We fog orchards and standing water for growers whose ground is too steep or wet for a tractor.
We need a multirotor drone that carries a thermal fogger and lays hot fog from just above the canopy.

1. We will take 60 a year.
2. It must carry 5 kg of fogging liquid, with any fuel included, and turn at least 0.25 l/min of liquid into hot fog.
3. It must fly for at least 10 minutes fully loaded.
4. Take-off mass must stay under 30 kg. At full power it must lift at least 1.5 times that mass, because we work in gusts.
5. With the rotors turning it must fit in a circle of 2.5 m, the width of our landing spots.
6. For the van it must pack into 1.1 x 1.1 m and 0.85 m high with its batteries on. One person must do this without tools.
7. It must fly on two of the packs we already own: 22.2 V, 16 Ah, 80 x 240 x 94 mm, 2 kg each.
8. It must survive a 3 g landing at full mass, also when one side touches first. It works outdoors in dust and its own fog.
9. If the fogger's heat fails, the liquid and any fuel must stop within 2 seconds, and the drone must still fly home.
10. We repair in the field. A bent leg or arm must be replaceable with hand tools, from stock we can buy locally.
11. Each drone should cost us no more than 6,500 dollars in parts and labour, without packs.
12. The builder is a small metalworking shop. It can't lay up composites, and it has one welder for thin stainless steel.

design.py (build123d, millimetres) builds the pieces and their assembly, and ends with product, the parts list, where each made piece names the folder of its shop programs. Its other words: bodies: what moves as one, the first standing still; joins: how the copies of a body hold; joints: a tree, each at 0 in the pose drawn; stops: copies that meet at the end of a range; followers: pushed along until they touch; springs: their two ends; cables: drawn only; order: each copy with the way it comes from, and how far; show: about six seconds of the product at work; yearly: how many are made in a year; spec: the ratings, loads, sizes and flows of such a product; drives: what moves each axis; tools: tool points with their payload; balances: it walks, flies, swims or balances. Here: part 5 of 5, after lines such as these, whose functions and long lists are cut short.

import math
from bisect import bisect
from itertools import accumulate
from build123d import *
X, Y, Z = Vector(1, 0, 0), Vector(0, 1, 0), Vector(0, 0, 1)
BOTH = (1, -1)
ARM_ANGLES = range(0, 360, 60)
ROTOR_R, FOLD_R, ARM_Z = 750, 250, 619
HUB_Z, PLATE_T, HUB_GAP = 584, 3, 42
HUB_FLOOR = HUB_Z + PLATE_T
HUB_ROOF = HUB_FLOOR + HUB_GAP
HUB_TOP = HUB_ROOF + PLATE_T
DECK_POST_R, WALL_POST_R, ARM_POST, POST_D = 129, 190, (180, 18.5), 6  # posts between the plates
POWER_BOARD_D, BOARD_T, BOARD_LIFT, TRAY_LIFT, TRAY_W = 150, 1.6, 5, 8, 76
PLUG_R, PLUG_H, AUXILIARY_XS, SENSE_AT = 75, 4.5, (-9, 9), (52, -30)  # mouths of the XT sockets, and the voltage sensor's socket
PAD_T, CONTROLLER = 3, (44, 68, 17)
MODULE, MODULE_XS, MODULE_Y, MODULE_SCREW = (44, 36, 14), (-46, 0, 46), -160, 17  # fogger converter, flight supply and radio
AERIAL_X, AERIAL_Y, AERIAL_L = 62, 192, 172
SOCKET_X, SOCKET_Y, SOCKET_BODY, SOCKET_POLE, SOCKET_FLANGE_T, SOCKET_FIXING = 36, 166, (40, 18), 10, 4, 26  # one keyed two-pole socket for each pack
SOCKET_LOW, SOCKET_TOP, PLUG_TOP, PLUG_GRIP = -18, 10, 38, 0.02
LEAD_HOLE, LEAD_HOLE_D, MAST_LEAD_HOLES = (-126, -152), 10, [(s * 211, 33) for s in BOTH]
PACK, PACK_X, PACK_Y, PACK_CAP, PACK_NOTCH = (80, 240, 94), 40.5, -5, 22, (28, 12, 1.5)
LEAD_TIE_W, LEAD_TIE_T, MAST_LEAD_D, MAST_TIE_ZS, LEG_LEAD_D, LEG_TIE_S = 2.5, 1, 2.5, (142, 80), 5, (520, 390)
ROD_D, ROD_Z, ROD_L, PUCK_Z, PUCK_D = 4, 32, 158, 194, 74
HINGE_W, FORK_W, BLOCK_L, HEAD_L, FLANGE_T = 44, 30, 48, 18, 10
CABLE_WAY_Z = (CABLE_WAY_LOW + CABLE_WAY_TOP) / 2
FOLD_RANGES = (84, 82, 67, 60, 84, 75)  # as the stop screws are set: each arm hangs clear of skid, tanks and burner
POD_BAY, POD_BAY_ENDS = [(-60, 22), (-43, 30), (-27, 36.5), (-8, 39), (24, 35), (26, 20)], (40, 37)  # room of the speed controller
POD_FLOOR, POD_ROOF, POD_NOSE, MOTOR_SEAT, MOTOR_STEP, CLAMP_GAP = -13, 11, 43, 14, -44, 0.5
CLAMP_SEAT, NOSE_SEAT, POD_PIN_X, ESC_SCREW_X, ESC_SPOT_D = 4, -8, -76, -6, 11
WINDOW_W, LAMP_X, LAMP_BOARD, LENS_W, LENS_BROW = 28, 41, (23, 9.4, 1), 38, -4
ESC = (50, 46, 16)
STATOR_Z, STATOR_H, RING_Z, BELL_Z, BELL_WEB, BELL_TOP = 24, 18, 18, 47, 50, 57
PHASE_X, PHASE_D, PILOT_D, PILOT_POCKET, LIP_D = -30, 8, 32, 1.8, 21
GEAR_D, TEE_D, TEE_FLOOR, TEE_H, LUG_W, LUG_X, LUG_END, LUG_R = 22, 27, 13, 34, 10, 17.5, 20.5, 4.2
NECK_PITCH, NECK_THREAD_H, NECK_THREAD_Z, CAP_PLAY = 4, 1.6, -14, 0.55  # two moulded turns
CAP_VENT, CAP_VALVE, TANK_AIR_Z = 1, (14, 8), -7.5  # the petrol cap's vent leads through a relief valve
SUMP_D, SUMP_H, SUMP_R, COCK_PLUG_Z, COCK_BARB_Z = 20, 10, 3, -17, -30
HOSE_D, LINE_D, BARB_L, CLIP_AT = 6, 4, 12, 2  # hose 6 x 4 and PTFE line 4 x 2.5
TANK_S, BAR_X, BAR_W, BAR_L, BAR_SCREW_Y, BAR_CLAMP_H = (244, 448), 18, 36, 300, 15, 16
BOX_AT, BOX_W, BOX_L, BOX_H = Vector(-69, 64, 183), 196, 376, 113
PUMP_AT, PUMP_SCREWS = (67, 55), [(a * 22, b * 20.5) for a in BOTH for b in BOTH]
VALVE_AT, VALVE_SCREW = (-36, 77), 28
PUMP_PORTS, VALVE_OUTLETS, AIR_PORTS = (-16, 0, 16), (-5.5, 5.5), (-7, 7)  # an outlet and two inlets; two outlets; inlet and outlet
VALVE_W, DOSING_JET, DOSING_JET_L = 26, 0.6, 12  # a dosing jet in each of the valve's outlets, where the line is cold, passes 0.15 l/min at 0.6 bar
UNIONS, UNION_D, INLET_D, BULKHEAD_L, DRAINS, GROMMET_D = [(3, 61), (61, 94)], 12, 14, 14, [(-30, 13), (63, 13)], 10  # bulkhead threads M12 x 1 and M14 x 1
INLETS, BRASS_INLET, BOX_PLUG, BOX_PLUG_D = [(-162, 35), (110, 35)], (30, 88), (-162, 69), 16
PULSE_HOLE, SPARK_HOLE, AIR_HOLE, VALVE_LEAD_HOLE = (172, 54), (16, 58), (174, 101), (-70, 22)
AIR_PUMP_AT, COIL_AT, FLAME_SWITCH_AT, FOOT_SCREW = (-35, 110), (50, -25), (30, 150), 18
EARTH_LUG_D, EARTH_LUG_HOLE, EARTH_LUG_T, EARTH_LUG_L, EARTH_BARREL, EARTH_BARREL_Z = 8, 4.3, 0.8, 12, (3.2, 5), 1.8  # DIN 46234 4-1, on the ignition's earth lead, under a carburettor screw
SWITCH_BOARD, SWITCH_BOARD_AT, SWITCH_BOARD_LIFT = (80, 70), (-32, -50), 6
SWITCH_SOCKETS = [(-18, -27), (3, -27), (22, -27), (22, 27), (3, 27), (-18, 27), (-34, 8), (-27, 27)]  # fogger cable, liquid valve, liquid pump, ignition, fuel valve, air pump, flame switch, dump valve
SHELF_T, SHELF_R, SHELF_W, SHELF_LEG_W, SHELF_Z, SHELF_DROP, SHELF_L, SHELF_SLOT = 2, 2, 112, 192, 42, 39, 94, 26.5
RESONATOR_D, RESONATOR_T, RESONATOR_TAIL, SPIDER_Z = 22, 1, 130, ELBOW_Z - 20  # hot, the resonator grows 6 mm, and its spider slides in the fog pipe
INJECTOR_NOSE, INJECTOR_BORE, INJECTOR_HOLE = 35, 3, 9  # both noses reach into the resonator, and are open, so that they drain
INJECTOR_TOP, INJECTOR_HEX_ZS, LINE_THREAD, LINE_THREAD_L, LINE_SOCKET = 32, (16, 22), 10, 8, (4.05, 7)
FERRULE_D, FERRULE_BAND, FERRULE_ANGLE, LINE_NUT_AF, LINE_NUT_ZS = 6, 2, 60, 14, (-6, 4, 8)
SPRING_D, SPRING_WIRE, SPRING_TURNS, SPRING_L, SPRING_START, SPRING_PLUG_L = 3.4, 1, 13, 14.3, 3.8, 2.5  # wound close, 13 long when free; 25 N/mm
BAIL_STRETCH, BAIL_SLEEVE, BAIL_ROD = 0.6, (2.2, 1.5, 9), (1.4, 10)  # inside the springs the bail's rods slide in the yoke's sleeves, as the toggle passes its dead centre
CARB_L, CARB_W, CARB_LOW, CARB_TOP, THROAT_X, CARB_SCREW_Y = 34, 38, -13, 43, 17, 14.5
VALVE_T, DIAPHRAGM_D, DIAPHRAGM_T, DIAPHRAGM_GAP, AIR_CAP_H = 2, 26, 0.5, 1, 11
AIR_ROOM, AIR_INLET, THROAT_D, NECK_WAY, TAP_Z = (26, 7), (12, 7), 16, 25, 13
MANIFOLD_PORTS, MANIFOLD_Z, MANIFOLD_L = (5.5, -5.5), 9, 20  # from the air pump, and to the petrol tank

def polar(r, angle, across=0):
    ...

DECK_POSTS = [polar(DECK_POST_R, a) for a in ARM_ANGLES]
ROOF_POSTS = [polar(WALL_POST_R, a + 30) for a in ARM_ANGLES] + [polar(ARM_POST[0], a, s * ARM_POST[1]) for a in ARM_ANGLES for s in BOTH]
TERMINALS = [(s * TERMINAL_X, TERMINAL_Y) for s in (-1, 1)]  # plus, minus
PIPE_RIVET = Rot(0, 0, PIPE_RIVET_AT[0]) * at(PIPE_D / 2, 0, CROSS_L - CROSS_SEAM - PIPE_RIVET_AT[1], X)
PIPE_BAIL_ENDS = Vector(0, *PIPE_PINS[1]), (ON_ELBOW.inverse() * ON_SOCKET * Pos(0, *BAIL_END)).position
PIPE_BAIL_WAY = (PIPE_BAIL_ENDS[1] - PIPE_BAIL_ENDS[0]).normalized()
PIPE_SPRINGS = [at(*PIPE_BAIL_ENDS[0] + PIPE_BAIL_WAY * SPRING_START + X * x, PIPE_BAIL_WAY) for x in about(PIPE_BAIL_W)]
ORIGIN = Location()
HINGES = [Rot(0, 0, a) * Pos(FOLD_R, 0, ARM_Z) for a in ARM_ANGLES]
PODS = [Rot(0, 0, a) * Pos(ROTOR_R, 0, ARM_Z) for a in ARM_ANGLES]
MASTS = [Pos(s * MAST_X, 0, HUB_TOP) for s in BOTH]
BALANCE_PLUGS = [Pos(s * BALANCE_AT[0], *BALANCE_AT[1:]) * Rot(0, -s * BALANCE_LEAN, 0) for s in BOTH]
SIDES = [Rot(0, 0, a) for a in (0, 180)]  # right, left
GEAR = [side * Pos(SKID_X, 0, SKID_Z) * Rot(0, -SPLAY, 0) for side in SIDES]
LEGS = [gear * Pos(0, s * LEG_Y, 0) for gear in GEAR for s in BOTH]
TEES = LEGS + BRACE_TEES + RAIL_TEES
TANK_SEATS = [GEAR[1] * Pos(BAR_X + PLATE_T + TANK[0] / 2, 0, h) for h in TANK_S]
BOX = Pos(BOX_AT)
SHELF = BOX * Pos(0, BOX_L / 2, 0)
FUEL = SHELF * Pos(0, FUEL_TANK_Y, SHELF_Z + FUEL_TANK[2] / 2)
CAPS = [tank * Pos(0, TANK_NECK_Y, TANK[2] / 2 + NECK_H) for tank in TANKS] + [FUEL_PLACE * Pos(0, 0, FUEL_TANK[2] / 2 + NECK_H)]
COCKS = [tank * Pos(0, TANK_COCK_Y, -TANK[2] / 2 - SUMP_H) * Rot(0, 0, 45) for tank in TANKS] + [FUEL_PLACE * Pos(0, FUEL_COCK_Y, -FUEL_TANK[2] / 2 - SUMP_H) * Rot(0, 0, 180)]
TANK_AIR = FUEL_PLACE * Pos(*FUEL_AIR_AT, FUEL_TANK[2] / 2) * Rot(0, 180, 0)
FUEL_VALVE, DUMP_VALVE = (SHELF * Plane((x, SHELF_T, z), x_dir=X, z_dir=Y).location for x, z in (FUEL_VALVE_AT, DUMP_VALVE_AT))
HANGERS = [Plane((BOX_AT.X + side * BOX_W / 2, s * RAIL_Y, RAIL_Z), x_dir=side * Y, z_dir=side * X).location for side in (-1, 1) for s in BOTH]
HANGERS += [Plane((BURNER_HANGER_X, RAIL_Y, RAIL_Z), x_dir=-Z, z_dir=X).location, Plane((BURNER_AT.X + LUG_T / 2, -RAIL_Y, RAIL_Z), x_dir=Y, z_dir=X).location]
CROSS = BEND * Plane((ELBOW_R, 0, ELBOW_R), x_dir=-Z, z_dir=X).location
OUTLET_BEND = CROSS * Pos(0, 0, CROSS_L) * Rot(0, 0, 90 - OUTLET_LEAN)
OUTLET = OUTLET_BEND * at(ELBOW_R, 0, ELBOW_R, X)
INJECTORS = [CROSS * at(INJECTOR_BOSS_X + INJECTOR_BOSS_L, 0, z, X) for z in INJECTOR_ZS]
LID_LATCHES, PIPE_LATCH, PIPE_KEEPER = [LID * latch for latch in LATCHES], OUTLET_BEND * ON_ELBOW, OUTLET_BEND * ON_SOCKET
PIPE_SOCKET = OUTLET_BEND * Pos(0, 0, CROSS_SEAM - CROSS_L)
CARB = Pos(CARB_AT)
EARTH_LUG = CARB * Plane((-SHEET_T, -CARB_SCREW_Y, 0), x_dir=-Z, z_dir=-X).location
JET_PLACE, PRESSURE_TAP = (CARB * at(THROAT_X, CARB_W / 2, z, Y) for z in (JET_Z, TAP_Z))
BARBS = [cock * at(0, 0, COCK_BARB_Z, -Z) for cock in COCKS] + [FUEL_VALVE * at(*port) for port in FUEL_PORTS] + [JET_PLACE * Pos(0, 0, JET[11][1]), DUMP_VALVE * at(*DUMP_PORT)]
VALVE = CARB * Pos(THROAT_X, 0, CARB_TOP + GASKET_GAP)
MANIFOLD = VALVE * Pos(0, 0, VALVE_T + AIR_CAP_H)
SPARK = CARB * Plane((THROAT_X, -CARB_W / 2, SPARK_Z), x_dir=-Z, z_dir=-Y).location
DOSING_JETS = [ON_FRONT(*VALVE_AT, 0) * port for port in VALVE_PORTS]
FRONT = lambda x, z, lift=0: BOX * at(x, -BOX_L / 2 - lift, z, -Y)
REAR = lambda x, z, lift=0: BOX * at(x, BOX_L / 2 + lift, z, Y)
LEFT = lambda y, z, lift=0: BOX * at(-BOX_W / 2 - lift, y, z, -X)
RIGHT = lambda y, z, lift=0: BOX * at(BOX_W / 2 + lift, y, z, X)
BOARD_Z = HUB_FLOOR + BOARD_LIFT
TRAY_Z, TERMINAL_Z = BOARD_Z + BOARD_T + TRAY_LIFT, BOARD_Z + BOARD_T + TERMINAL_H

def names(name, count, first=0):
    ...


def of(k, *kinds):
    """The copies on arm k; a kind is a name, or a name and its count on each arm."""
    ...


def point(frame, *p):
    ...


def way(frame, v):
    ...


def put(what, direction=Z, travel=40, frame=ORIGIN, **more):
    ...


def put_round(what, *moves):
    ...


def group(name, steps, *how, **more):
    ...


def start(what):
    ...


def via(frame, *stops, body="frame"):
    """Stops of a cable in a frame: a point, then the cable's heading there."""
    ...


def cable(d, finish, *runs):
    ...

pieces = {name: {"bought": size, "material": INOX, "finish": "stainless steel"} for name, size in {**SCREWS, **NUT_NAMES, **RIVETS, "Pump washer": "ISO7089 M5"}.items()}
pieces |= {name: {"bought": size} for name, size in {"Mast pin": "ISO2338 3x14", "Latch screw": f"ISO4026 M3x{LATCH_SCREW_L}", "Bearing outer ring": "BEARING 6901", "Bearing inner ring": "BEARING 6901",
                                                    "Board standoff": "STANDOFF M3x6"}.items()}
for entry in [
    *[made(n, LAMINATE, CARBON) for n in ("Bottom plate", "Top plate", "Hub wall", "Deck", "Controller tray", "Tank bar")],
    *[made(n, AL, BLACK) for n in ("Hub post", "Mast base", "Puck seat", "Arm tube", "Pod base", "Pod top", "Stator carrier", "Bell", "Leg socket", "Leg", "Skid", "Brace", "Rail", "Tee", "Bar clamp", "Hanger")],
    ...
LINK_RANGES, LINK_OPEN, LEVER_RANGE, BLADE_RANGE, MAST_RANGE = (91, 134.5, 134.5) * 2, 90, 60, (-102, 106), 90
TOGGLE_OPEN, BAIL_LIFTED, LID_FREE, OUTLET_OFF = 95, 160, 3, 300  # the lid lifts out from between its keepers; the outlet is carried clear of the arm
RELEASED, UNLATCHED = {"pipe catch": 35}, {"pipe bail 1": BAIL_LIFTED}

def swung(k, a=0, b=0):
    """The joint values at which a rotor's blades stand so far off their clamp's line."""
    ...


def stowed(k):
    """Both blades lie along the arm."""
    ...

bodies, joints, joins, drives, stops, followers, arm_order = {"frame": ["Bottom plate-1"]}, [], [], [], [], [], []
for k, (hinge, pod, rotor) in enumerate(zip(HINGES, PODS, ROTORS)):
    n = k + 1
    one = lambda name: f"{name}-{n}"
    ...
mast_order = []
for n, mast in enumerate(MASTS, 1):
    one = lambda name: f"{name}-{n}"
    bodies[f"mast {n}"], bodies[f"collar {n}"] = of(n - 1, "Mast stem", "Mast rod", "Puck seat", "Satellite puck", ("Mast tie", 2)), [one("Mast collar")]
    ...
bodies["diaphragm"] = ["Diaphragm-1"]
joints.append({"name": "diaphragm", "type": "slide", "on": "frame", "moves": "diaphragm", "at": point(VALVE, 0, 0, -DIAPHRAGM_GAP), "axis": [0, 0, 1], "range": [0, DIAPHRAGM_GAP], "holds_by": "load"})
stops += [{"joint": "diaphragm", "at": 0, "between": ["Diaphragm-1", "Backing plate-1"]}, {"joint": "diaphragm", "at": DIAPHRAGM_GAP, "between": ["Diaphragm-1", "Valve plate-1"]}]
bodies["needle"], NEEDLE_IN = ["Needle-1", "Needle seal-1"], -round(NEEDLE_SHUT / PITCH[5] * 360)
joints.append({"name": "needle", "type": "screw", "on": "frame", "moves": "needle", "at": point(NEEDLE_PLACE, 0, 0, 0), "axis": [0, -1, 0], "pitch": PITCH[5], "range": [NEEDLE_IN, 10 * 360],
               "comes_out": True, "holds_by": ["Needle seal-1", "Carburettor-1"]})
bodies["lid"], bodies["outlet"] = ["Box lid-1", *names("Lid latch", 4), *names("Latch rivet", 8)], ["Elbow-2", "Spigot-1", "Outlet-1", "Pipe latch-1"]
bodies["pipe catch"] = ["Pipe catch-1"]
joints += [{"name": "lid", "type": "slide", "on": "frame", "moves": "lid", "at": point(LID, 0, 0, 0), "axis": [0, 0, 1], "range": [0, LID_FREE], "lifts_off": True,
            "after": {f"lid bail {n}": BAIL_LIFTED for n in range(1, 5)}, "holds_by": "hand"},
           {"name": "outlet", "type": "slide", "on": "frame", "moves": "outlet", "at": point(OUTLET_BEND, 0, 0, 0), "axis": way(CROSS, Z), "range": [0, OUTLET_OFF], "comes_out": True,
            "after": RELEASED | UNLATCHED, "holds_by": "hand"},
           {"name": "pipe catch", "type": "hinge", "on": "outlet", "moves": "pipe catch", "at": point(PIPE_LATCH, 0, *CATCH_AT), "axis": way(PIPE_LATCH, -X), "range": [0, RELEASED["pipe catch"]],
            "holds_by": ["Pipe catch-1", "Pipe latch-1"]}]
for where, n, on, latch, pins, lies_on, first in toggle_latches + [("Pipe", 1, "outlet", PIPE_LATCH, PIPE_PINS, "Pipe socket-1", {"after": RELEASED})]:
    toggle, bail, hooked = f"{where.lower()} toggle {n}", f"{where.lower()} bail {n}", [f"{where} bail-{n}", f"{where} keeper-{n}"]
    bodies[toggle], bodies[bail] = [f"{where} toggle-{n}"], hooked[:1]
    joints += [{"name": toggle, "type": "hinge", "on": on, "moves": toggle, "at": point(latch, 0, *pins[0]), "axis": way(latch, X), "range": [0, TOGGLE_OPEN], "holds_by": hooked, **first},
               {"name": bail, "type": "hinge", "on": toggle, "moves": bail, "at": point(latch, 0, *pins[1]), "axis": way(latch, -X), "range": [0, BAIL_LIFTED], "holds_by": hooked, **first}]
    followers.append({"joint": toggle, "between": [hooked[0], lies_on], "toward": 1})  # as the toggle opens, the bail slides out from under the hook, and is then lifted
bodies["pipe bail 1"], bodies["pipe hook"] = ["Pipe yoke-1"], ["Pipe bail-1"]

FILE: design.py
joints.append({"name": "pipe hook", "type": "slide", "on": "pipe bail 1", "moves": "pipe hook", "at": point(PIPE_LATCH, *PIPE_BAIL_ENDS[1]), "axis": way(PIPE_LATCH, PIPE_BAIL_WAY),
               "range": [SPRING_TURNS * SPRING_WIRE - SPRING_L, BAIL_STRETCH]})
followers.append({"joint": "pipe hook", "between": ["Pipe bail-1", "Pipe keeper-1"], "toward": -1})
springs = [{"copy": copy, "from": ["pipe bail 1", point(PIPE_LATCH * place, 0, 0, 0)], "to": ["pipe hook", point(PIPE_LATCH * place, 0, 0, SPRING_L)]}
           for copy, place in zip(names("Pipe spring", 2), PIPE_SPRINGS)]
stops += [{"joint": "lid", "at": 0, "between": ["Box lid-1", "Box tray-1"]}, {"joint": "outlet", "at": 0, "between": ["Elbow-2", "Pipe socket-1"]}]

# All burner seams are TIG welds
WELDS = [("Chamber head", "Chamber"), ("Chamber stud", "Chamber head"), ("Neck boss", "Chamber"), ("Cone", "Chamber"), ("Resonator", "Cone"), ("Spider", "Resonator"), ("Fog pipe", "Elbow"), ("Cross pipe", "Elbow"),
         ("Jacket front", "Fog pipe"), ("Liner", "Jacket front"), ("Jacket", "Jacket front"), ("Jacket rear", "Jacket"), ("Burner lug", "Jacket"), ("Pipe lug", "Fog pipe"),
         ("Pipe socket", "Cross pipe"), ("Pipe keeper", "Pipe socket")]
joins += [[f"{a}-1", f"{b}-1", "weld"] for a, b in WELDS] + [[f"{a}-1", "Elbow-2", "weld"] for a in ("Spigot", "Outlet", "Pipe latch")] + [[copy, "Cross pipe-1", "weld"] for copy in names("Injector boss", 2)]
joins += [["Plug cap-1", "Spark plug-1", "press"], ["Damping pad-1", "Controller tray-1", "glue"], ["Flight controller-1", "Damping pad-1", "glue"]]
joins += [[f"Power plug-{n}", f"Power socket-{n}", "press"] for n in (1, 2)]  # a plug is held by its sprung contacts and pulls out by hand
joins += [[terminal, "Power board-1", "solder"] for terminal in names("Board terminal", 2)] + [[tie, "Leg-3", "tie"] for tie in names("Leg tie", 2)]
joins += [[strap, pack, "tie"] for strap in names("Battery strap", 2) for pack in names("Battery", 2)]
joins += [[cap, f"Battery-{j // 2 + 1}", "glue"] for j, cap in enumerate(names("Battery cap", 4))]
for j in range(4):
    n, side = j + 1, j // 2 + 1
    joins += [[f"Leg socket-{n}", f"Leg-{n}", "clamp"], [f"Tee-{n}", f"Leg-{n}", "clamp"], [f"Tee-{n}", f"Skid-{side}", "clamp"], [f"Tee-{n + 4}", f"Leg-{n}", "clamp"], [f"Tee-{n + 4}", f"Brace-{side}", "clamp"],
              [f"Tee-{n + 8}", f"Brace-{side}", "clamp"], [f"Tee-{n + 8}", f"Rail-{(1, 2, 2, 1)[j]}", "clamp"], [f"Skid plug-{n}", f"Skid-{side}", "press"], [f"Bar clamp-{n}", f"Leg-{3 + j % 2}", "clamp"],
              [f"Hanger-{n}", f"Rail-{1 + j % 2}", "clamp"], [f"Tank tie-{n}", f"Liquid tank-{side}", "tie"], [f"Tank tie-{n}", f"Tank bar-{side}", "tie"], [f"Board standoff-{n}", "Box tray-1", "press"]]
TANK_NAMES = ["Liquid tank-1", "Liquid tank-2", "Fuel tank-1"]
joins += [["Hanger-5", "Rail-1", "clamp"], ["Hanger-6", "Rail-2", "clamp"], ["Tank grommet-4", "Fuel tank-1", "press"], ["Tank grommet-4", "Tank air valve-1", "press"]]
joins += [[f"Tank grommet-{n}", held, "press"] for n, tank in enumerate(TANK_NAMES, 1) for held in (tank, f"Tank cock-{n}")]
joins += [[tie, held, "tie"] for tie in names("Fuel tie", 2) for held in ("Fuel tank-1", "Fuel shelf-1")]


def hook_on(n, latch):
    """A latch comes down over its keeper, and is drawn back under the hook."""
    return put_round([f"Lid {part}-{n}" for part in ("latch", "toggle", "bail")], way(latch, -3.5 * Y), way(latch, 20 * Z))


def keeper_steps(n):
    return [put(f"Lid keeper-{n}", -Y, 20, LID_LATCHES[n - 1]), put(names("Keeper rivet", 2, 2 * n - 2), -Y, 20, LID_LATCHES[n - 1])]


burner = [
    start("Resonator-1"), {"put": ["Elbow-1"], "along": "Resonator-1"}, put("Spider-1", Y, 400), put("Fog pipe-1", Y, 420), put("Jacket front-1", Y),
    *group("cross pipe", [start("Cross pipe-1"), put(names("Injector boss", 2), X, 20, CROSS)], Z, RESONATOR_TAIL + 10, CROSS),
    *group("pipe socket", [start("Pipe socket-1"), put("Pipe rivet-1", Z, 10, PIPE_SOCKET * PIPE_RIVET)], Z, 40, CROSS),
    *group("chamber", [start("Chamber-1"), put("Chamber head-1", Y), put("Chamber stud-1", Y), put("Neck boss-1", -X), put("Cone-1", -Y)], Y),
    put("Liner-1", Y, 220), put("Jacket-1", Y, 220), put("Jacket rear-1", Y), put(["Burner lug-1", "Pipe lug-1"], -Z),
    *group("outlet", [start("Elbow-2"), put("Spigot-1", -Z, 20, OUTLET_BEND), put("Outlet-1", Z, 20, OUTLET)], Z, 40, CROSS),
    put([f"Pipe {part}-1" for part in ("latch", "toggle", "catch", "yoke", "bail")] + names("Pipe spring", 2), Z, 20, PIPE_LATCH), put_round(["Pipe keeper-1"], way(PIPE_KEEPER, 3.6 * Y), way(PIPE_KEEPER, 20 * Z)),
    put("Chamber screw-1", Y), *[put(names(name, 2), X, travel, CROSS) for name, travel in (("Injector", 45), ("Line ferrule", 10), ("Line nut", 15))],
    put("Neck-1", -X, 50), put(names("Hanger", 2, 4), X), put(names("Hanger screw", 4, 8), -X, 15)]
carburettor = [
    start("Carburettor-1"), put(["Fuel jet-1", "Pressure tap-1"], Y), *group("needle", [start("Needle-1"), put("Needle seal-1", Y)], -Y), put("Spark plug-1", -Y), put("Plug cap-1", -Y), put("Valve gasket-1"),
    *group("intake valve", [start("Valve plate-1"), put("Diaphragm screw-1"), *[put(f"{name}-1", -Z) for name in ("Valve spacer", "Diaphragm", "Backing plate", "Diaphragm nut")]]),
    put("Air cap-1"), put(names("Air cap screw", 4)), put("Air manifold-1")]
box = [
    start("Box tray-1"), *keeper_steps(1), *keeper_steps(3), put(names("Board standoff", 4), -Z),
    *group("left side", [start("Box left side-1"), *keeper_steps(4), put(names("Hanger", 2) + ["Strap eye-1"], -X), put(names("Eye rivet", 2), -X), put(names("Hanger screw", 4), X)], -X),
    *group("right side", [start("Box right side-1"), *keeper_steps(2), put(names("Hanger", 2, 2) + ["Strap eye-2"], X), put(names("Eye rivet", 2, 2), X), put(names("Hanger screw", 4, 4), -X)], X),
    put(names("Box rivet", 4), -Y), put(names("Box rivet", 4, 4), Y), put(names("Box rivet", 4, 8), -Z), put("Fuel shelf-1", Y), put(names("Shelf rivet", 4) + names("Corner rivet", 4), Y),
    put(["Fuel valve-1", "Dump valve-1"], Y, 100), put_round(names("Fuel valve screw", 4), (0, -20, 0), (0, 0, 120)),
    put(names("Box grommet", 2), -Y), put("Shelf grommet-1", Y), put(names("Box grommet", 3, 2), X), put(names("Line union", 2), -Y), put(names("Union nut", 2), Y, 20),
    put(names("Hose inlet", 2) + ["Air filter-1", "Box plug-1"], -X), put_round(names("Inlet nut", 3) + ["Box plug nut-1"], (30, 0, 0), (0, 0, 120)),
    *group("carburettor", carburettor, X), put("Neck gasket-1", X), *group("burner", burner, X), put_round(["Earth lug-1"], (-30, 0, 0), (0, 0, 120)), put_round(names("Carburettor screw", 2), (-62, 0, 0), (0, 0, 120)),
    put(names("Pump washer", 2), Y, 10), put_round(["Liquid pump-1"], (0, 30, 0), (-30, 0, 0), (0, 0, 120)), put(names("Pump screw", 4), -Y),
    {"group": "liquid valve", "steps": [start("Liquid valve-1"), put(names("Dosing jet", 2), -X, 15)]}, put_round(["@liquid valve"], (0, 20, 0), (0, 0, 70)), put(names("Valve screw", 2), -Y),
    put(["Air pump-1", "Ignition coil-1", "Flame switch-1", "Switch board-1"], Z, 120), put(names("Foot screw", 6), -Z), put(names("Board screw", 4), Z, 120),
    put("Box lid-1"), *[hook_on(n, latch) for n, latch in enumerate(LID_LATCHES, 1)], put(names("Latch rivet", 8))]


def leg_frame(side):
    """A brace with its four tees, which closes on the ends of the rails."""
    gear, (a, b) = GEAR[side], (2 * side + 1, 2 * side + 2)
    return group(f"brace {side + 1}", [start(f"Brace-{side + 1}"), *[put(f"Tee-{n + m}", s * Y, 60, gear) for m in (8, 4) for n, s in ((a, 1), (b, -1))]], X, 40, SIDES[side])


def tee_screws(first, count):
    return [put(f"Tee {kind} screw-{n + 1}", direction, 14, TEES[n]) for n in range(first, first + count) for kind, direction in (("bar", -Z), ("stem", -Y))]


gear_order = [*group("fogger", box, Z), put(names("Rail", 2), -X, 480), *leg_frame(0), *leg_frame(1), *tee_screws(8, 4),
              *[put(f"Hanger clamp screw-{n}", X, 14, hanger) for n, hanger in enumerate(HANGERS, 1)]]
for side, gear in enumerate(GEAR):
    legs = names("Leg", 2, 2 * side)
    gear_order += [put(legs, Z, 200, gear)]
    gear_order += group(f"skid {side + 1}", [start(f"Skid-{side + 1}"), *[put(f"{name}-{2 * side + n}", s * Y, 200, gear) for name in ("Tee", "Skid plug") for n, s in ((1, 1), (2, -1))]], -Z, 40, gear)
gear_order += tee_screws(0, 8)
for j in (0, 1):
    gear_order += [put(names("Bar clamp", 2, 2 * j), Z, 380, GEAR[1]), put_round(names("Bar clamp screw", 2, 2 * j), (0, -14, 0), (30, 0, 0)), put(f"Tank bar-{j + 1}", X, 30, GEAR[1]), put(names("Bar screw", 4, 4 * j), X, 20, GEAR[1])]
gear_order += [put(f"Leg socket-{n}", Z, 50, leg) for n, leg in enumerate(LEGS, 1)] + [put(f"Leg screw-{n}", -Y, 14, leg) for n, leg in enumerate(LEGS, 1)]
hub_order = [
    *group("hub floor", [start("Bottom plate-1"), put(names("Hinge block", 6)), put(names("Block bottom screw", 24), -Z), *[put(of(k, "Stop screw", "Stop buffer"), -Z, 50) for k in range(6)],
                         put(names("Hub post", len(DECK_POSTS + ROOF_POSTS))), put(names("Post bottom screw", len(DECK_POSTS + ROOF_POSTS)), -Z), put(names("Stack screw", 4), -Z), put(names("Board spacer", 4)),
                         *group("power board", [start("Power board-1"), put(names("Board terminal", 2))]), put(names("Tray spacer", 4)), put("Controller tray-1"), put(names("Stack nut", 4)),
                         put("Damping pad-1"), put("Flight controller-1"), put(["Converter-1", "Flight supply-1", "Radio-1", "Hub grommet-1"]), put(names("Module screw", 6), -Z), put(names("Aerial", 2), -Z),
                         put(names("Aerial nut", 2))], Z, 220),
    put(names("Socket screw", 16)), put(names("Hub wall", 6)),
    *group("hub roof", [start("Top plate-1"), put(names("Mast base", 2) + names("Power socket", 2) + names("Hub grommet", 2, 1)), put(names("Mast screw", 8) + names("Flange screw", 4), -Z)]),
    put(names("Block top screw", 24)), put(names("Post top screw", len(ROOF_POSTS))), put(names("Cable lug", 2)), put(names("Terminal screw", 2))]
# The hatch stays open until the arms' and masts' leads are plugged in; the packs then slide in under the loose straps
deck_order = [*group("deck", [start("Deck-1"), {"put": names("Battery strap", 2), "in_place": "threaded"}]), put(names("Deck screw", 6)),
              *[put([f"Battery-{n}", *names("Battery cap", 2, 2 * n - 2)], -Y, PACK[1]) for n in (1, 2)], put(names("Power plug", 2) + names("Balance plug", 2))]
tank_order = []
for n, (tank, lid, frame, cap, cock, direction) in enumerate(zip(TANK_NAMES, names("Tank cap", 2) + ["Fuel cap-1"], TANK_SEATS + [FUEL], CAPS, COCKS, (X, X, Y)), 1):
    bodies[f"cap {n}"], bodies[f"cock {n}"] = [lid], [f"Cock handle-{n}"]
    joints += [{"name": f"cap {n}", "type": "screw", "on": "frame", "moves": f"cap {n}", "at": point(cap, 0, 0, 0), "axis": way(cap, Z), "pitch": NECK_PITCH, "range": [0, 1440], "comes_out": True},
               {"name": f"cock {n}", "type": "hinge", "on": "frame", "moves": f"cock {n}", "at": point(cock, 0, 0, COCK_PLUG_Z), "axis": way(cock, X), "holds_by": [f"Cock handle-{n}", f"Tank cock-{n}"]}]
    tank_order += group(f"tank {n}", [start(tank), put(f"Tank grommet-{n}", -Z, 20, frame), put([f"Tank cock-{n}", f"Cock handle-{n}"], -Z, 20, frame),
                                      put(lid, Z, 20, frame, lead=NECK_PITCH, at=point(cap, 0, 0, 0))], direction, 120, frame)
tank_order += [put("Tank grommet-4", Z, 20), put("Tank air valve-1", Z, 20), *[put(f"Hose clip-{n}", Z, BARB_L + 2, place) for n, place in enumerate(BARBS, 1)]]
order = [*gear_order, *hub_order, *arm_order, *mast_order, *tank_order, {"put": names("Tank tie", 4) + names("Fuel tie", 2) + names("Mast tie", 4) + names("Leg tie", 2), "in_place": "tied"}, *deck_order]

# Supply
#   44.4 V, 50 to 70 A in hover, 165 A at 4000 rpm, which lifts 50 kg, and 330 A for moments: two packs in series, each with its own protection and
#     one keyed two-pole plug (180 A, 400 A peak; pulled to isolate), then 6 AWG to lugs bolted on the power board's M6 terminals
#   44.4 V, 10 A in hover, 28 A at full speed and 55 A while it speeds up, to each speed controller: XT60 on the power board, 12 AWG through hinge and tube
#   5 V 3 A for flight controller, radio and pucks: the flight supply, behind a 2 A fuse of its own on the power board
#   12 V 2.8 A for the fogger: the converter, behind a 3 A fuse of its own on the power board; its 4 A output fuse guards the fogger cable
#   12 V 0.1 A: each speed controller, to its lamp board
# Drivers and inputs
#   each motor: its speed controller, by a three-core phase lead; sensorless, without a brake; throttle by a lead from the flight controller
#   satellite pucks, radio and voltage divider: ports of the flight controller, 5 V
#   fogger: five transistors of the switch board, by the seven-core fogger cable (12 V, ground, RUN, SPARK, PRIME and LIQUID out, FLAME back)
#     RUN shuts the dump valve and works the air pump, which keeps 10 kPa on the petrol and blows 0.09 g/s of starting air; without RUN the tank is vented
#     SPARK works the ignition alone, so that air and spark clear the burner before a start and after a failed one;
#       the spark's current returns from the plug's shell through the carburettor, the earth lug and the module's earth lead
#     PRIME runs a timer that opens the fuel valve for 15 ms twice a second: 0.01 g/s of petrol, a ninth of the starting air
#     the flame switch closes while the burner pulses: one pole holds the fuel valve open and reports FLAME, the other passes LIQUID to liquid pump and valve;
#     so a flame-out shuts off petrol and liquid within a second
#   a lost link or a low battery shuts down the fogger only: the aircraft holds its place, flies home and lands under power, on its satellite receivers
#   the radio's fogger switch drops all four commands: fuel and liquid valve fall shut, and the dump valve open; only its guarded stop switch, or disarming on the ground, cuts the throttles
RED, DARK, HOSE, PETROL = "red rubber", "black rubber", "#d6d6cf rubber", "#d9a520 rubber"
PLUG_Z, PORT_Z, ESC_Z = BOARD_Z + BOARD_T + PLUG_H, TRAY_Z + PLATE_T + PAD_T + 9, POD_FLOOR + 5
PORT_X, PORT_Y, MODULE_Z = CONTROLLER[0] / 2 - 4, CONTROLLER[1] / 2 - 4, HUB_FLOOR + 7
SLACK_LOOPS = (-48, -48, 48, 48, -48, 48)  # each pays out the 35 mm that its arm draws as it folds
cables = []
for k, (angle, hinge, pod) in enumerate(zip(ARM_ANGLES, HINGES, PODS)):
    arm, radial = f"arm {k + 1}", Rot(0, 0, angle)
    through_arm = lambda y, z: via(hinge, (FLANGE_T, y, z), X, body=arm) + via(pod, (POD_BAY[0][0], y, z), X, (ESC_SCREW_X - ESC[0] / 2, y, ESC_Z), X, body=arm)
    slack = lambda y, z: via(radial, (DECK_POST_R - 6, y + SLACK_LOOPS[k], z), X, (ARM_POST[0] - 6, y, ARM_Z - 5), X) + via(hinge, (-BLOCK_L, y, CABLE_WAY_Z), X, (-HEAD_L, y, CABLE_WAY_Z - 2), X)
    cables += [cable(4, colour, via(radial, (PLUG_R, y, PLUG_Z), X), slack(1.8 * y, PLUG_Z + 4), through_arm(1.8 * y, -7)) for colour, y in ((RED, 3.6), (DARK, -3.6))]
    side, row = math.copysign(1, polar(1, angle)[0]), round(polar(1, angle)[1])
    cables += [cable(2.5, DARK, via(ORIGIN, (side * PORT_X, row * 18, PORT_Z), side * X), slack(11, PORT_Z), through_arm(11, -7)),
               cable(6, DARK, via(pod, (PHASE_X, 0, POD_FLOOR + 8), Z, (PHASE_X, 0, STATOR_Z - 2.5), Z, body=arm)),
               cable(2, RED, via(pod, (ESC_SCREW_X + ESC[0] / 2, 0, ESC_Z), X, (LAMP_X, 0, POD_FLOOR / 2), X, body=arm))]

PACK_END, PACK_TOP, SOCKET_END, LUG_Z = PACK_Y + PACK[1] / 2, HUB_TOP + PLATE_T + PACK[2], HUB_TOP + SOCKET_LOW, TERMINAL_Z + 4
POLE_XS, MODULE_FACE = [a * SOCKET_X + b * SOCKET_POLE for a in (-1, 1) for b in (-1, 1)], MODULE_Y + MODULE[1] / 2
for x, colour, rise, out in zip(POLE_XS, (RED, DARK, RED, DARK), (20, 10, 36, 26), (-34, -14, -20, 28)):
    start_x = math.copysign(PACK_X, x) + (8 if colour == DARK else -2)
    cables.append(cable(7, colour, via(ORIGIN, (start_x, PACK_END - 8, PACK_TOP), (0, 0.5, 1), (x + out / 2, PACK_END + 22, PACK_TOP + rise), (out / 40, 1, 0), (x + out, SOCKET_Y + 2, PACK_TOP - 8), -Z,
                                       (x, SOCKET_Y, HUB_TOP + PLUG_TOP), -Z)))
cables += [cable(4, "white rubber", via(ORIGIN, (s * (PACK_X - 12), PACK_END - 8, PACK_TOP), (0, 1, 1)), via(plug, (0, 0, 0), Z)) for s, plug in zip(BOTH, BALANCE_PLUGS)]
cables += [cable(7, colour, via(ORIGIN, (x, SOCKET_Y, SOCKET_END), -Z, (0.8 * x, SOCKET_Y - 24, HUB_FLOOR + 7), (-x / 90, -1, 0), (to, y + 24, LUG_Z), -Y))
           for x, (to, y), colour in zip(POLE_XS[::3], TERMINALS, (RED, DARK))]
cables += [
    cable(7, DARK, via(ORIGIN, (POLE_XS[1], SOCKET_Y, SOCKET_END), -Z, (0, SOCKET_Y, SOCKET_END - 22), X, (POLE_XS[2], SOCKET_Y, SOCKET_END), Z)),
    *[cable(2.5, colour, via(ORIGIN, (x + pole, 10 - PLUG_R, PLUG_Z), -Y, (to + pole, MODULE_FACE, MODULE_Z), -Y))
      for x, to in zip(AUXILIARY_XS, (MODULE_XS[0] + 12, MODULE_XS[1] + 10)) for pole, colour in ((-2.5, RED), (2.5, DARK))],
    cable(3, DARK, via(ORIGIN, (MODULE_XS[1] - 12, MODULE_FACE, MODULE_Z), Y, (-12, -90, PORT_Z), Y, (-12, -PORT_Y, PORT_Z), Y)),
    cable(3, DARK, via(ORIGIN, (MODULE_XS[2] - 16, MODULE_FACE, MODULE_Z), Y, (12, -60, PORT_Z), Y, (12, -PORT_Y, PORT_Z), Y)),
    cable(2, DARK, via(ORIGIN, (*SENSE_AT, PLUG_Z), Z, (SENSE_AT[0], 10, PORT_Z + 6), Y, (24, 56, PORT_Z + 4), -X, (0, PORT_Y, PORT_Z), -Y)),
    cable(3, DARK, via(ORIGIN, (0, -PORT_Y, PORT_Z), -Y, (-20, -96, PORT_Z + 6), (-1, -1.5, 0), (MODULE_XS[0], MODULE_FACE, MODULE_Z), -Y))]  # the signals join the fogger cable at the converter
for n, (s, mast, hole) in enumerate(zip(BOTH, MASTS, MAST_LEAD_HOLES), 1):
    beside_rod = -(ROD_D + MAST_LEAD_D) / 2
    cables += [cable(2, DARK, via(ORIGIN, (MODULE_XS[2] + 4 * s, MODULE_FACE, MODULE_Z), Y, (s * 46, -50, PORT_Z + 8), Y, (s * 46, 100, PORT_Z + 8), Y, (s * 63, 160, PORT_Z), Y,
                                  (s * AERIAL_X, AERIAL_Y, HUB_Z + 9), -Z)),
               cable(MAST_LEAD_D, DARK, via(mast, (0, -PUCK_D / 2 - 3, PUCK_Z + 9), -Y, (0, -PUCK_D / 2 - 12, PUCK_Z - 1), -Z, (0, -24, PUCK_Z - 22), (0, 1, -0.6),
                                            *[stop for z in MAST_TIE_ZS for stop in ((0, beside_rod, z), -Z)], body=f"mast {n}"),
                     via(mast, (s * 22, -6, 44), (s, 0.6, -1), (s * 28, 24, 30), (0, 1, -0.4), (s * 16, 46, 20), (-s, 0, -0.2)),
                     via(ORIGIN, (*hole, HUB_TOP), -Z, (*hole, HUB_ROOF), -Z, (s * 190, 46, PORT_Z), -s * X, (s * 34, 56, PORT_Z + 6), -s * X, (s * 12, PORT_Y, PORT_Z), -Y))]

WALL_Y, BOARD_TOP, BESIDE_LEG, INNER_END = BOX_L / 2, SWITCH_BOARD_LIFT + BOARD_T + 7, (GEAR_D + LEG_LEAD_D) / 2, -BULKHEAD_L - 2
SWITCHED = [via(BOX, (SWITCH_BOARD_AT[0] + x, SWITCH_BOARD_AT[1] + y, BOARD_TOP), Z) for x, y in SWITCH_SOCKETS]
PUMP_PORT = lambda j: (PUMP_AT[0] - 36, 20 - WALL_Y, PUMP_AT[1] - PUMP_PORTS[j])
AIR_PORT = lambda j: (AIR_PUMP_AT[0] + AIR_PORTS[j], AIR_PUMP_AT[1] + 44, 22)
over_barb = lambda j: via(BARBS[j], (0, 0, 0), Z, (0, 0, BARB_L), Z)
onto_barb = lambda j: via(BARBS[j], (0, 0, BARB_L), -Z, (0, 0, 0), -Z)
through_wall = lambda place: via(place, (0, 0, -3), Z, (0, 0, 2), Z)
beside = lambda s: via(REAR(VALVE_LEAD_HOLE[0], VALVE_LEAD_HOLE[1] + s * 1.6), (0, 0, -3), Z, (0, 0, SHELF_T + 2), Z)
cables += [
    cable(LEG_LEAD_D, DARK, via(ORIGIN, (MODULE_XS[0] - 12, MODULE_FACE, MODULE_Z), Y, (-76, -124, HUB_FLOOR + 28), (-1, 0, 0.3), (-112, -134, HUB_FLOOR + 26), (-1, -0.8, -0.5),
                                (*LEAD_HOLE, HUB_FLOOR + 2), -Z, (*LEAD_HOLE, HUB_Z - 2), -Z),
          via(LEGS[2], (0, BESIDE_LEG, LEG_TIE_S[0]), -Z, (0, 23, TANK_S[1]), -Z, (0, BESIDE_LEG, LEG_TIE_S[1]), -Z, (-16, 0, 335), (0, -1, -2), (12, -26, 282), (0.4, 0, -1)),
          via(LEFT(*BOX_PLUG), (0, 0, 36), -Z)),
    cable(5, DARK, via(LEFT(*BOX_PLUG), (0, 0, INNER_END), -Z), via(BOX, (-66, -140, 56), (0.2, 1, -0.4), (-54, -102, 42), (0.2, 1, -0.2), (*[a + b for a, b in zip(SWITCH_BOARD_AT, SWITCH_SOCKETS[0])], BOARD_TOP), -Z)),
    cable(3, DARK, SWITCHED[1], via(BOX, (-32, -92, 62), (0, -0.6, 1), (VALVE_AT[0], 57 - WALL_Y, VALVE_AT[1]), -Y)),
    cable(3, DARK, SWITCHED[2], via(BOX, (30, -72, 48), X, (PUMP_AT[0], 90 - WALL_Y, PUMP_AT[1]), -Y)),
    cable(3, DARK, SWITCHED[3], via(BOX, (6, -16, 30), X, (COIL_AT[0] - 14, COIL_AT[1] + 16, 18), X)),

    cable(3, DARK, SWITCHED[4], via(BOX, (-24, 10, 40), Y, (-72, 110, 26), (-0.2, 1, -0.2)), beside(-1), via(FUEL_VALVE, (-96, 10, 26), (0.4, 0.5, 1), (-66, 16, 44), X, (-10, 0, 46), X)),
    cable(3, DARK, SWITCHED[7], via(BOX, (-66, 6, 46), Y, (-76, 110, 44), (0, 1, -0.2)), beside(1), via(DUMP_VALVE, (-32, -2, 26), (0.2, 0, 1), (-10, 0, 46), X)),
    cable(4, DARK, SWITCHED[6], via(BOX, (-58, -10, 50), Y, (10, 116, 56), (0.5, 1, 0), (*FLAME_SWITCH_AT, 32), -Z)),
    cable(3, DARK, SWITCHED[5], via(BOX, (-48, 0, 34), Y, (AIR_PUMP_AT[0], AIR_PUMP_AT[1] - 40, 22), Y)),
    cable(5, DARK, via(BOX, (COIL_AT[0], COIL_AT[1] + 14, 37), Z, (68, 8, SPARK_HOLE[1]), (1, 0.8, 0)), through_wall(RIGHT(*SPARK_HOLE)), via(SPARK, (6.3, 0, 58.6), (-0.3, 0, -1))),
    # Hoses: both tanks to the pump, the pump to the valve, and from its dosing jets a PTFE line to each injector
    cable(HOSE_D, HOSE, over_barb(0), via(ORIGIN, (-322, -82, 126), X, (-282, -84, 165), (0.55, 0, 1), (-222, -94, 214), X), via(LEFT(*INLETS[0]), (0, 0, 18), -Z)),
    cable(HOSE_D, HOSE, over_barb(1), via(ORIGIN, (-280, 140, 325), (0, 1, -0.8), (-280, 165, 250), (0.2, 0.1, -1)), via(LEFT(*INLETS[1]), (0, 0, 18), -Z)),
    cable(HOSE_D, HOSE, via(LEFT(*INLETS[0]), (0, 0, INNER_END), -Z), via(BOX, PUMP_PORT(2), X)),
    cable(HOSE_D, HOSE, via(LEFT(*INLETS[1]), (0, 0, INNER_END), -Z), via(BOX, (-62, 86, 35), -Y, (-76, -100, 32), -Y, (-34, -146, 44), (1, -0.3, 0.1), PUMP_PORT(1), X)),
    cable(HOSE_D, HOSE, via(BOX, PUMP_PORT(0), -X, (VALVE_AT[0] + 23, 17 - WALL_Y, VALVE_AT[1]), -X)),
    cable(LINE_D, HOSE, via(DOSING_JETS[1], (0, 0, DOSING_JET_L), Z), via(BOX, (-74, -152, 80), Y, (-36, -114, 92), X, (UNIONS[0][0], -146, 66), (0, -1, -0.3)),
          via(FRONT(*UNIONS[0]), (0, 0, INNER_END), Z)),
    cable(LINE_D, HOSE, via(DOSING_JETS[0], (0, 0, DOSING_JET_L), Z), via(BOX, (-78, -152, 92), Y, (-20, -112, 100), X, (UNIONS[1][0], -150, UNIONS[1][1]), -Y),
          via(FRONT(*UNIONS[1]), (0, 0, INNER_END), Z)),
    *[cable(LINE_D, HOSE, via(FRONT(*union), (0, 0, 11), Z), via(injector, (0, 0, INJECTOR_TOP + LINE_NUT_ZS[2]), -Z, (0, 0, INJECTOR_TOP - LINE_SOCKET[1]), -Z)) for union, injector in zip(UNIONS, INJECTORS)],
    # Petrol stays outside the box: from its tank through the valve to the jet, with a clip on every barb
    cable(HOSE_D, PETROL, over_barb(2), via(BOX, (-48, 240, -34), (1, -0.7, 0), (-15, 208, -4), (0.25, -0.35, 1)), onto_barb(4)),
    cable(HOSE_D, PETROL, over_barb(3), via(BOX, (84, 203, 24), X, (114, 198, 58), (0.1, -0.4, 1)), onto_barb(5)),
    # Air from the filter through the pump to the manifold on the air cap, on to the petrol tank, and from there to the dump valve; the burner's pulse to the flame switch
    cable(HOSE_D, HOSE, via(LEFT(*BRASS_INLET), (0, 0, INNER_END), -Z), via(BOX, (-58, 60, 84), Y, (-66, 160, 56), (0, 1, -1), (-56, 176, 34), (1, 0, -1), AIR_PORT(0), -Y)),
    cable(HOSE_D, DARK, via(BOX, AIR_PORT(1), Y, (-8, 174, 36), (1, 0, 0.8), (66, *AIR_HOLE), X), through_wall(RIGHT(*AIR_HOLE)),
          via(BOX, (126, 172, 114), (0.3, -0.5, 1)), via(MANIFOLD, (MANIFOLD_PORTS[0], MANIFOLD_L, MANIFOLD_Z), -Y)),
    cable(HOSE_D, PETROL, via(MANIFOLD, (MANIFOLD_PORTS[1], MANIFOLD_L, MANIFOLD_Z), Y), via(BOX, (90, 194, 146), (-0.55, 1, 0.5)), via(TANK_AIR, (-18, 0, TANK_AIR_Z), X)),
    cable(HOSE_D, PETROL, via(TANK_AIR, (18, 0, TANK_AIR_Z), X), via(SHELF, (64, 124, 130), -Z, (40, 126, 56), (-1, 0, -1), (-16, 114, 26), (-1, -0.6, -0.2)), onto_barb(6)),
    cable(LINE_D, HOSE, via(BOX, (FLAME_SWITCH_AT[0] + 26, FLAME_SWITCH_AT[1], 17), X, (76, 164, 38), (0.3, 0.4, 1)), through_wall(RIGHT(*PULSE_HOLE)), via(PRESSURE_TAP, (0, 0, 16), -Z)),
    # The ignition's earth lead, 1 mm2 in silicone
    cable(2.5, DARK, via(BOX, (COIL_AT[0] + 6, COIL_AT[1] + 28, 18), Y), via(EARTH_LUG, (0, EARTH_LUG_L, EARTH_BARREL_Z), -Y))]

every = lambda kind, values: {f"{kind} {n}": value for n, value in enumerate(values, 1)}
STOWED = {joint: value for k in range(6) for joint, value in stowed(k).items()}
SPREAD = {joint: value for k in range(6) for joint, value in swung(k).items()}
product = {
    "name": "Hexacopter with pulse-jet thermal",
    "yearly": 60,
    "pieces": pieces, "bodies": bodies, "joins": joins, "joints": joints, "stops": stops, "followers": followers, "springs": springs, "drives": drives, "cables": cables, "order": order,
    "tools": [{"on": "Box tray-1", "at": [0, 0, 300], "payload_kg": 5}],  # liquid and petrol
    "balances": True,
    "spec": {"grams": 20500, "volts": 44.4,  # 16.5 kg net and two batteries of 2 kg
             "flows": [{"of": "air", "bar": 0.5, "in": point(VALVE, AIR_ROOM[0] / 2 + 2, 0, VALVE_T + 2), "out": point(CROSS, 0, 0, RESONATOR_TAIL - 2), "open": {"diaphragm": 0},
                        "shut": {"diaphragm": DIAPHRAGM_GAP}, "bore": 0.8},
                       {"of": "air", "bar": 0.5, "in": point(MANIFOLD, MANIFOLD_PORTS[0], MANIFOLD_L - 2, MANIFOLD_Z), "out": point(CARB, THROAT_X, 0, 4), "bore": 0.8},  # for starting
                       {"of": "water", "bar": 2, "in": point(INJECTORS[0], 0, 0, INJECTOR_TOP + 6), "out": point(INJECTORS[0], 0, 0, 2 - INJECTOR_NOSE), "bore": 2.5}]},
    "show": [{"move": STOWED | RELEASED, "seconds": 0.5}, {"move": every("link", [LINK_OPEN] * 6) | UNLATCHED, "seconds": 0.3}, {"move": {"outlet": OUTLET_OFF}, "seconds": 0.3},
             {"move": every("fold", FOLD_RANGES), "seconds": 0.8}, {"move": every("fold", [0] * 6), "seconds": 0.8}, {"move": {"outlet": 0}, "seconds": 0.3},
             {"move": every("link", [0] * 6) | dict.fromkeys(UNLATCHED, 0), "seconds": 0.3}, {"move": dict.fromkeys([*STOWED, *RELEASED], 0) | SPREAD, "seconds": 0.5}, {"light": True, "seconds": 0.2},
             {"move": {**every("rotor", [360] * 6), "diaphragm": DIAPHRAGM_GAP}, "seconds": 0.8}, {"move": {**every("rotor", [1800] * 6), "diaphragm": 0}, "seconds": 2, "steady": True}],
}
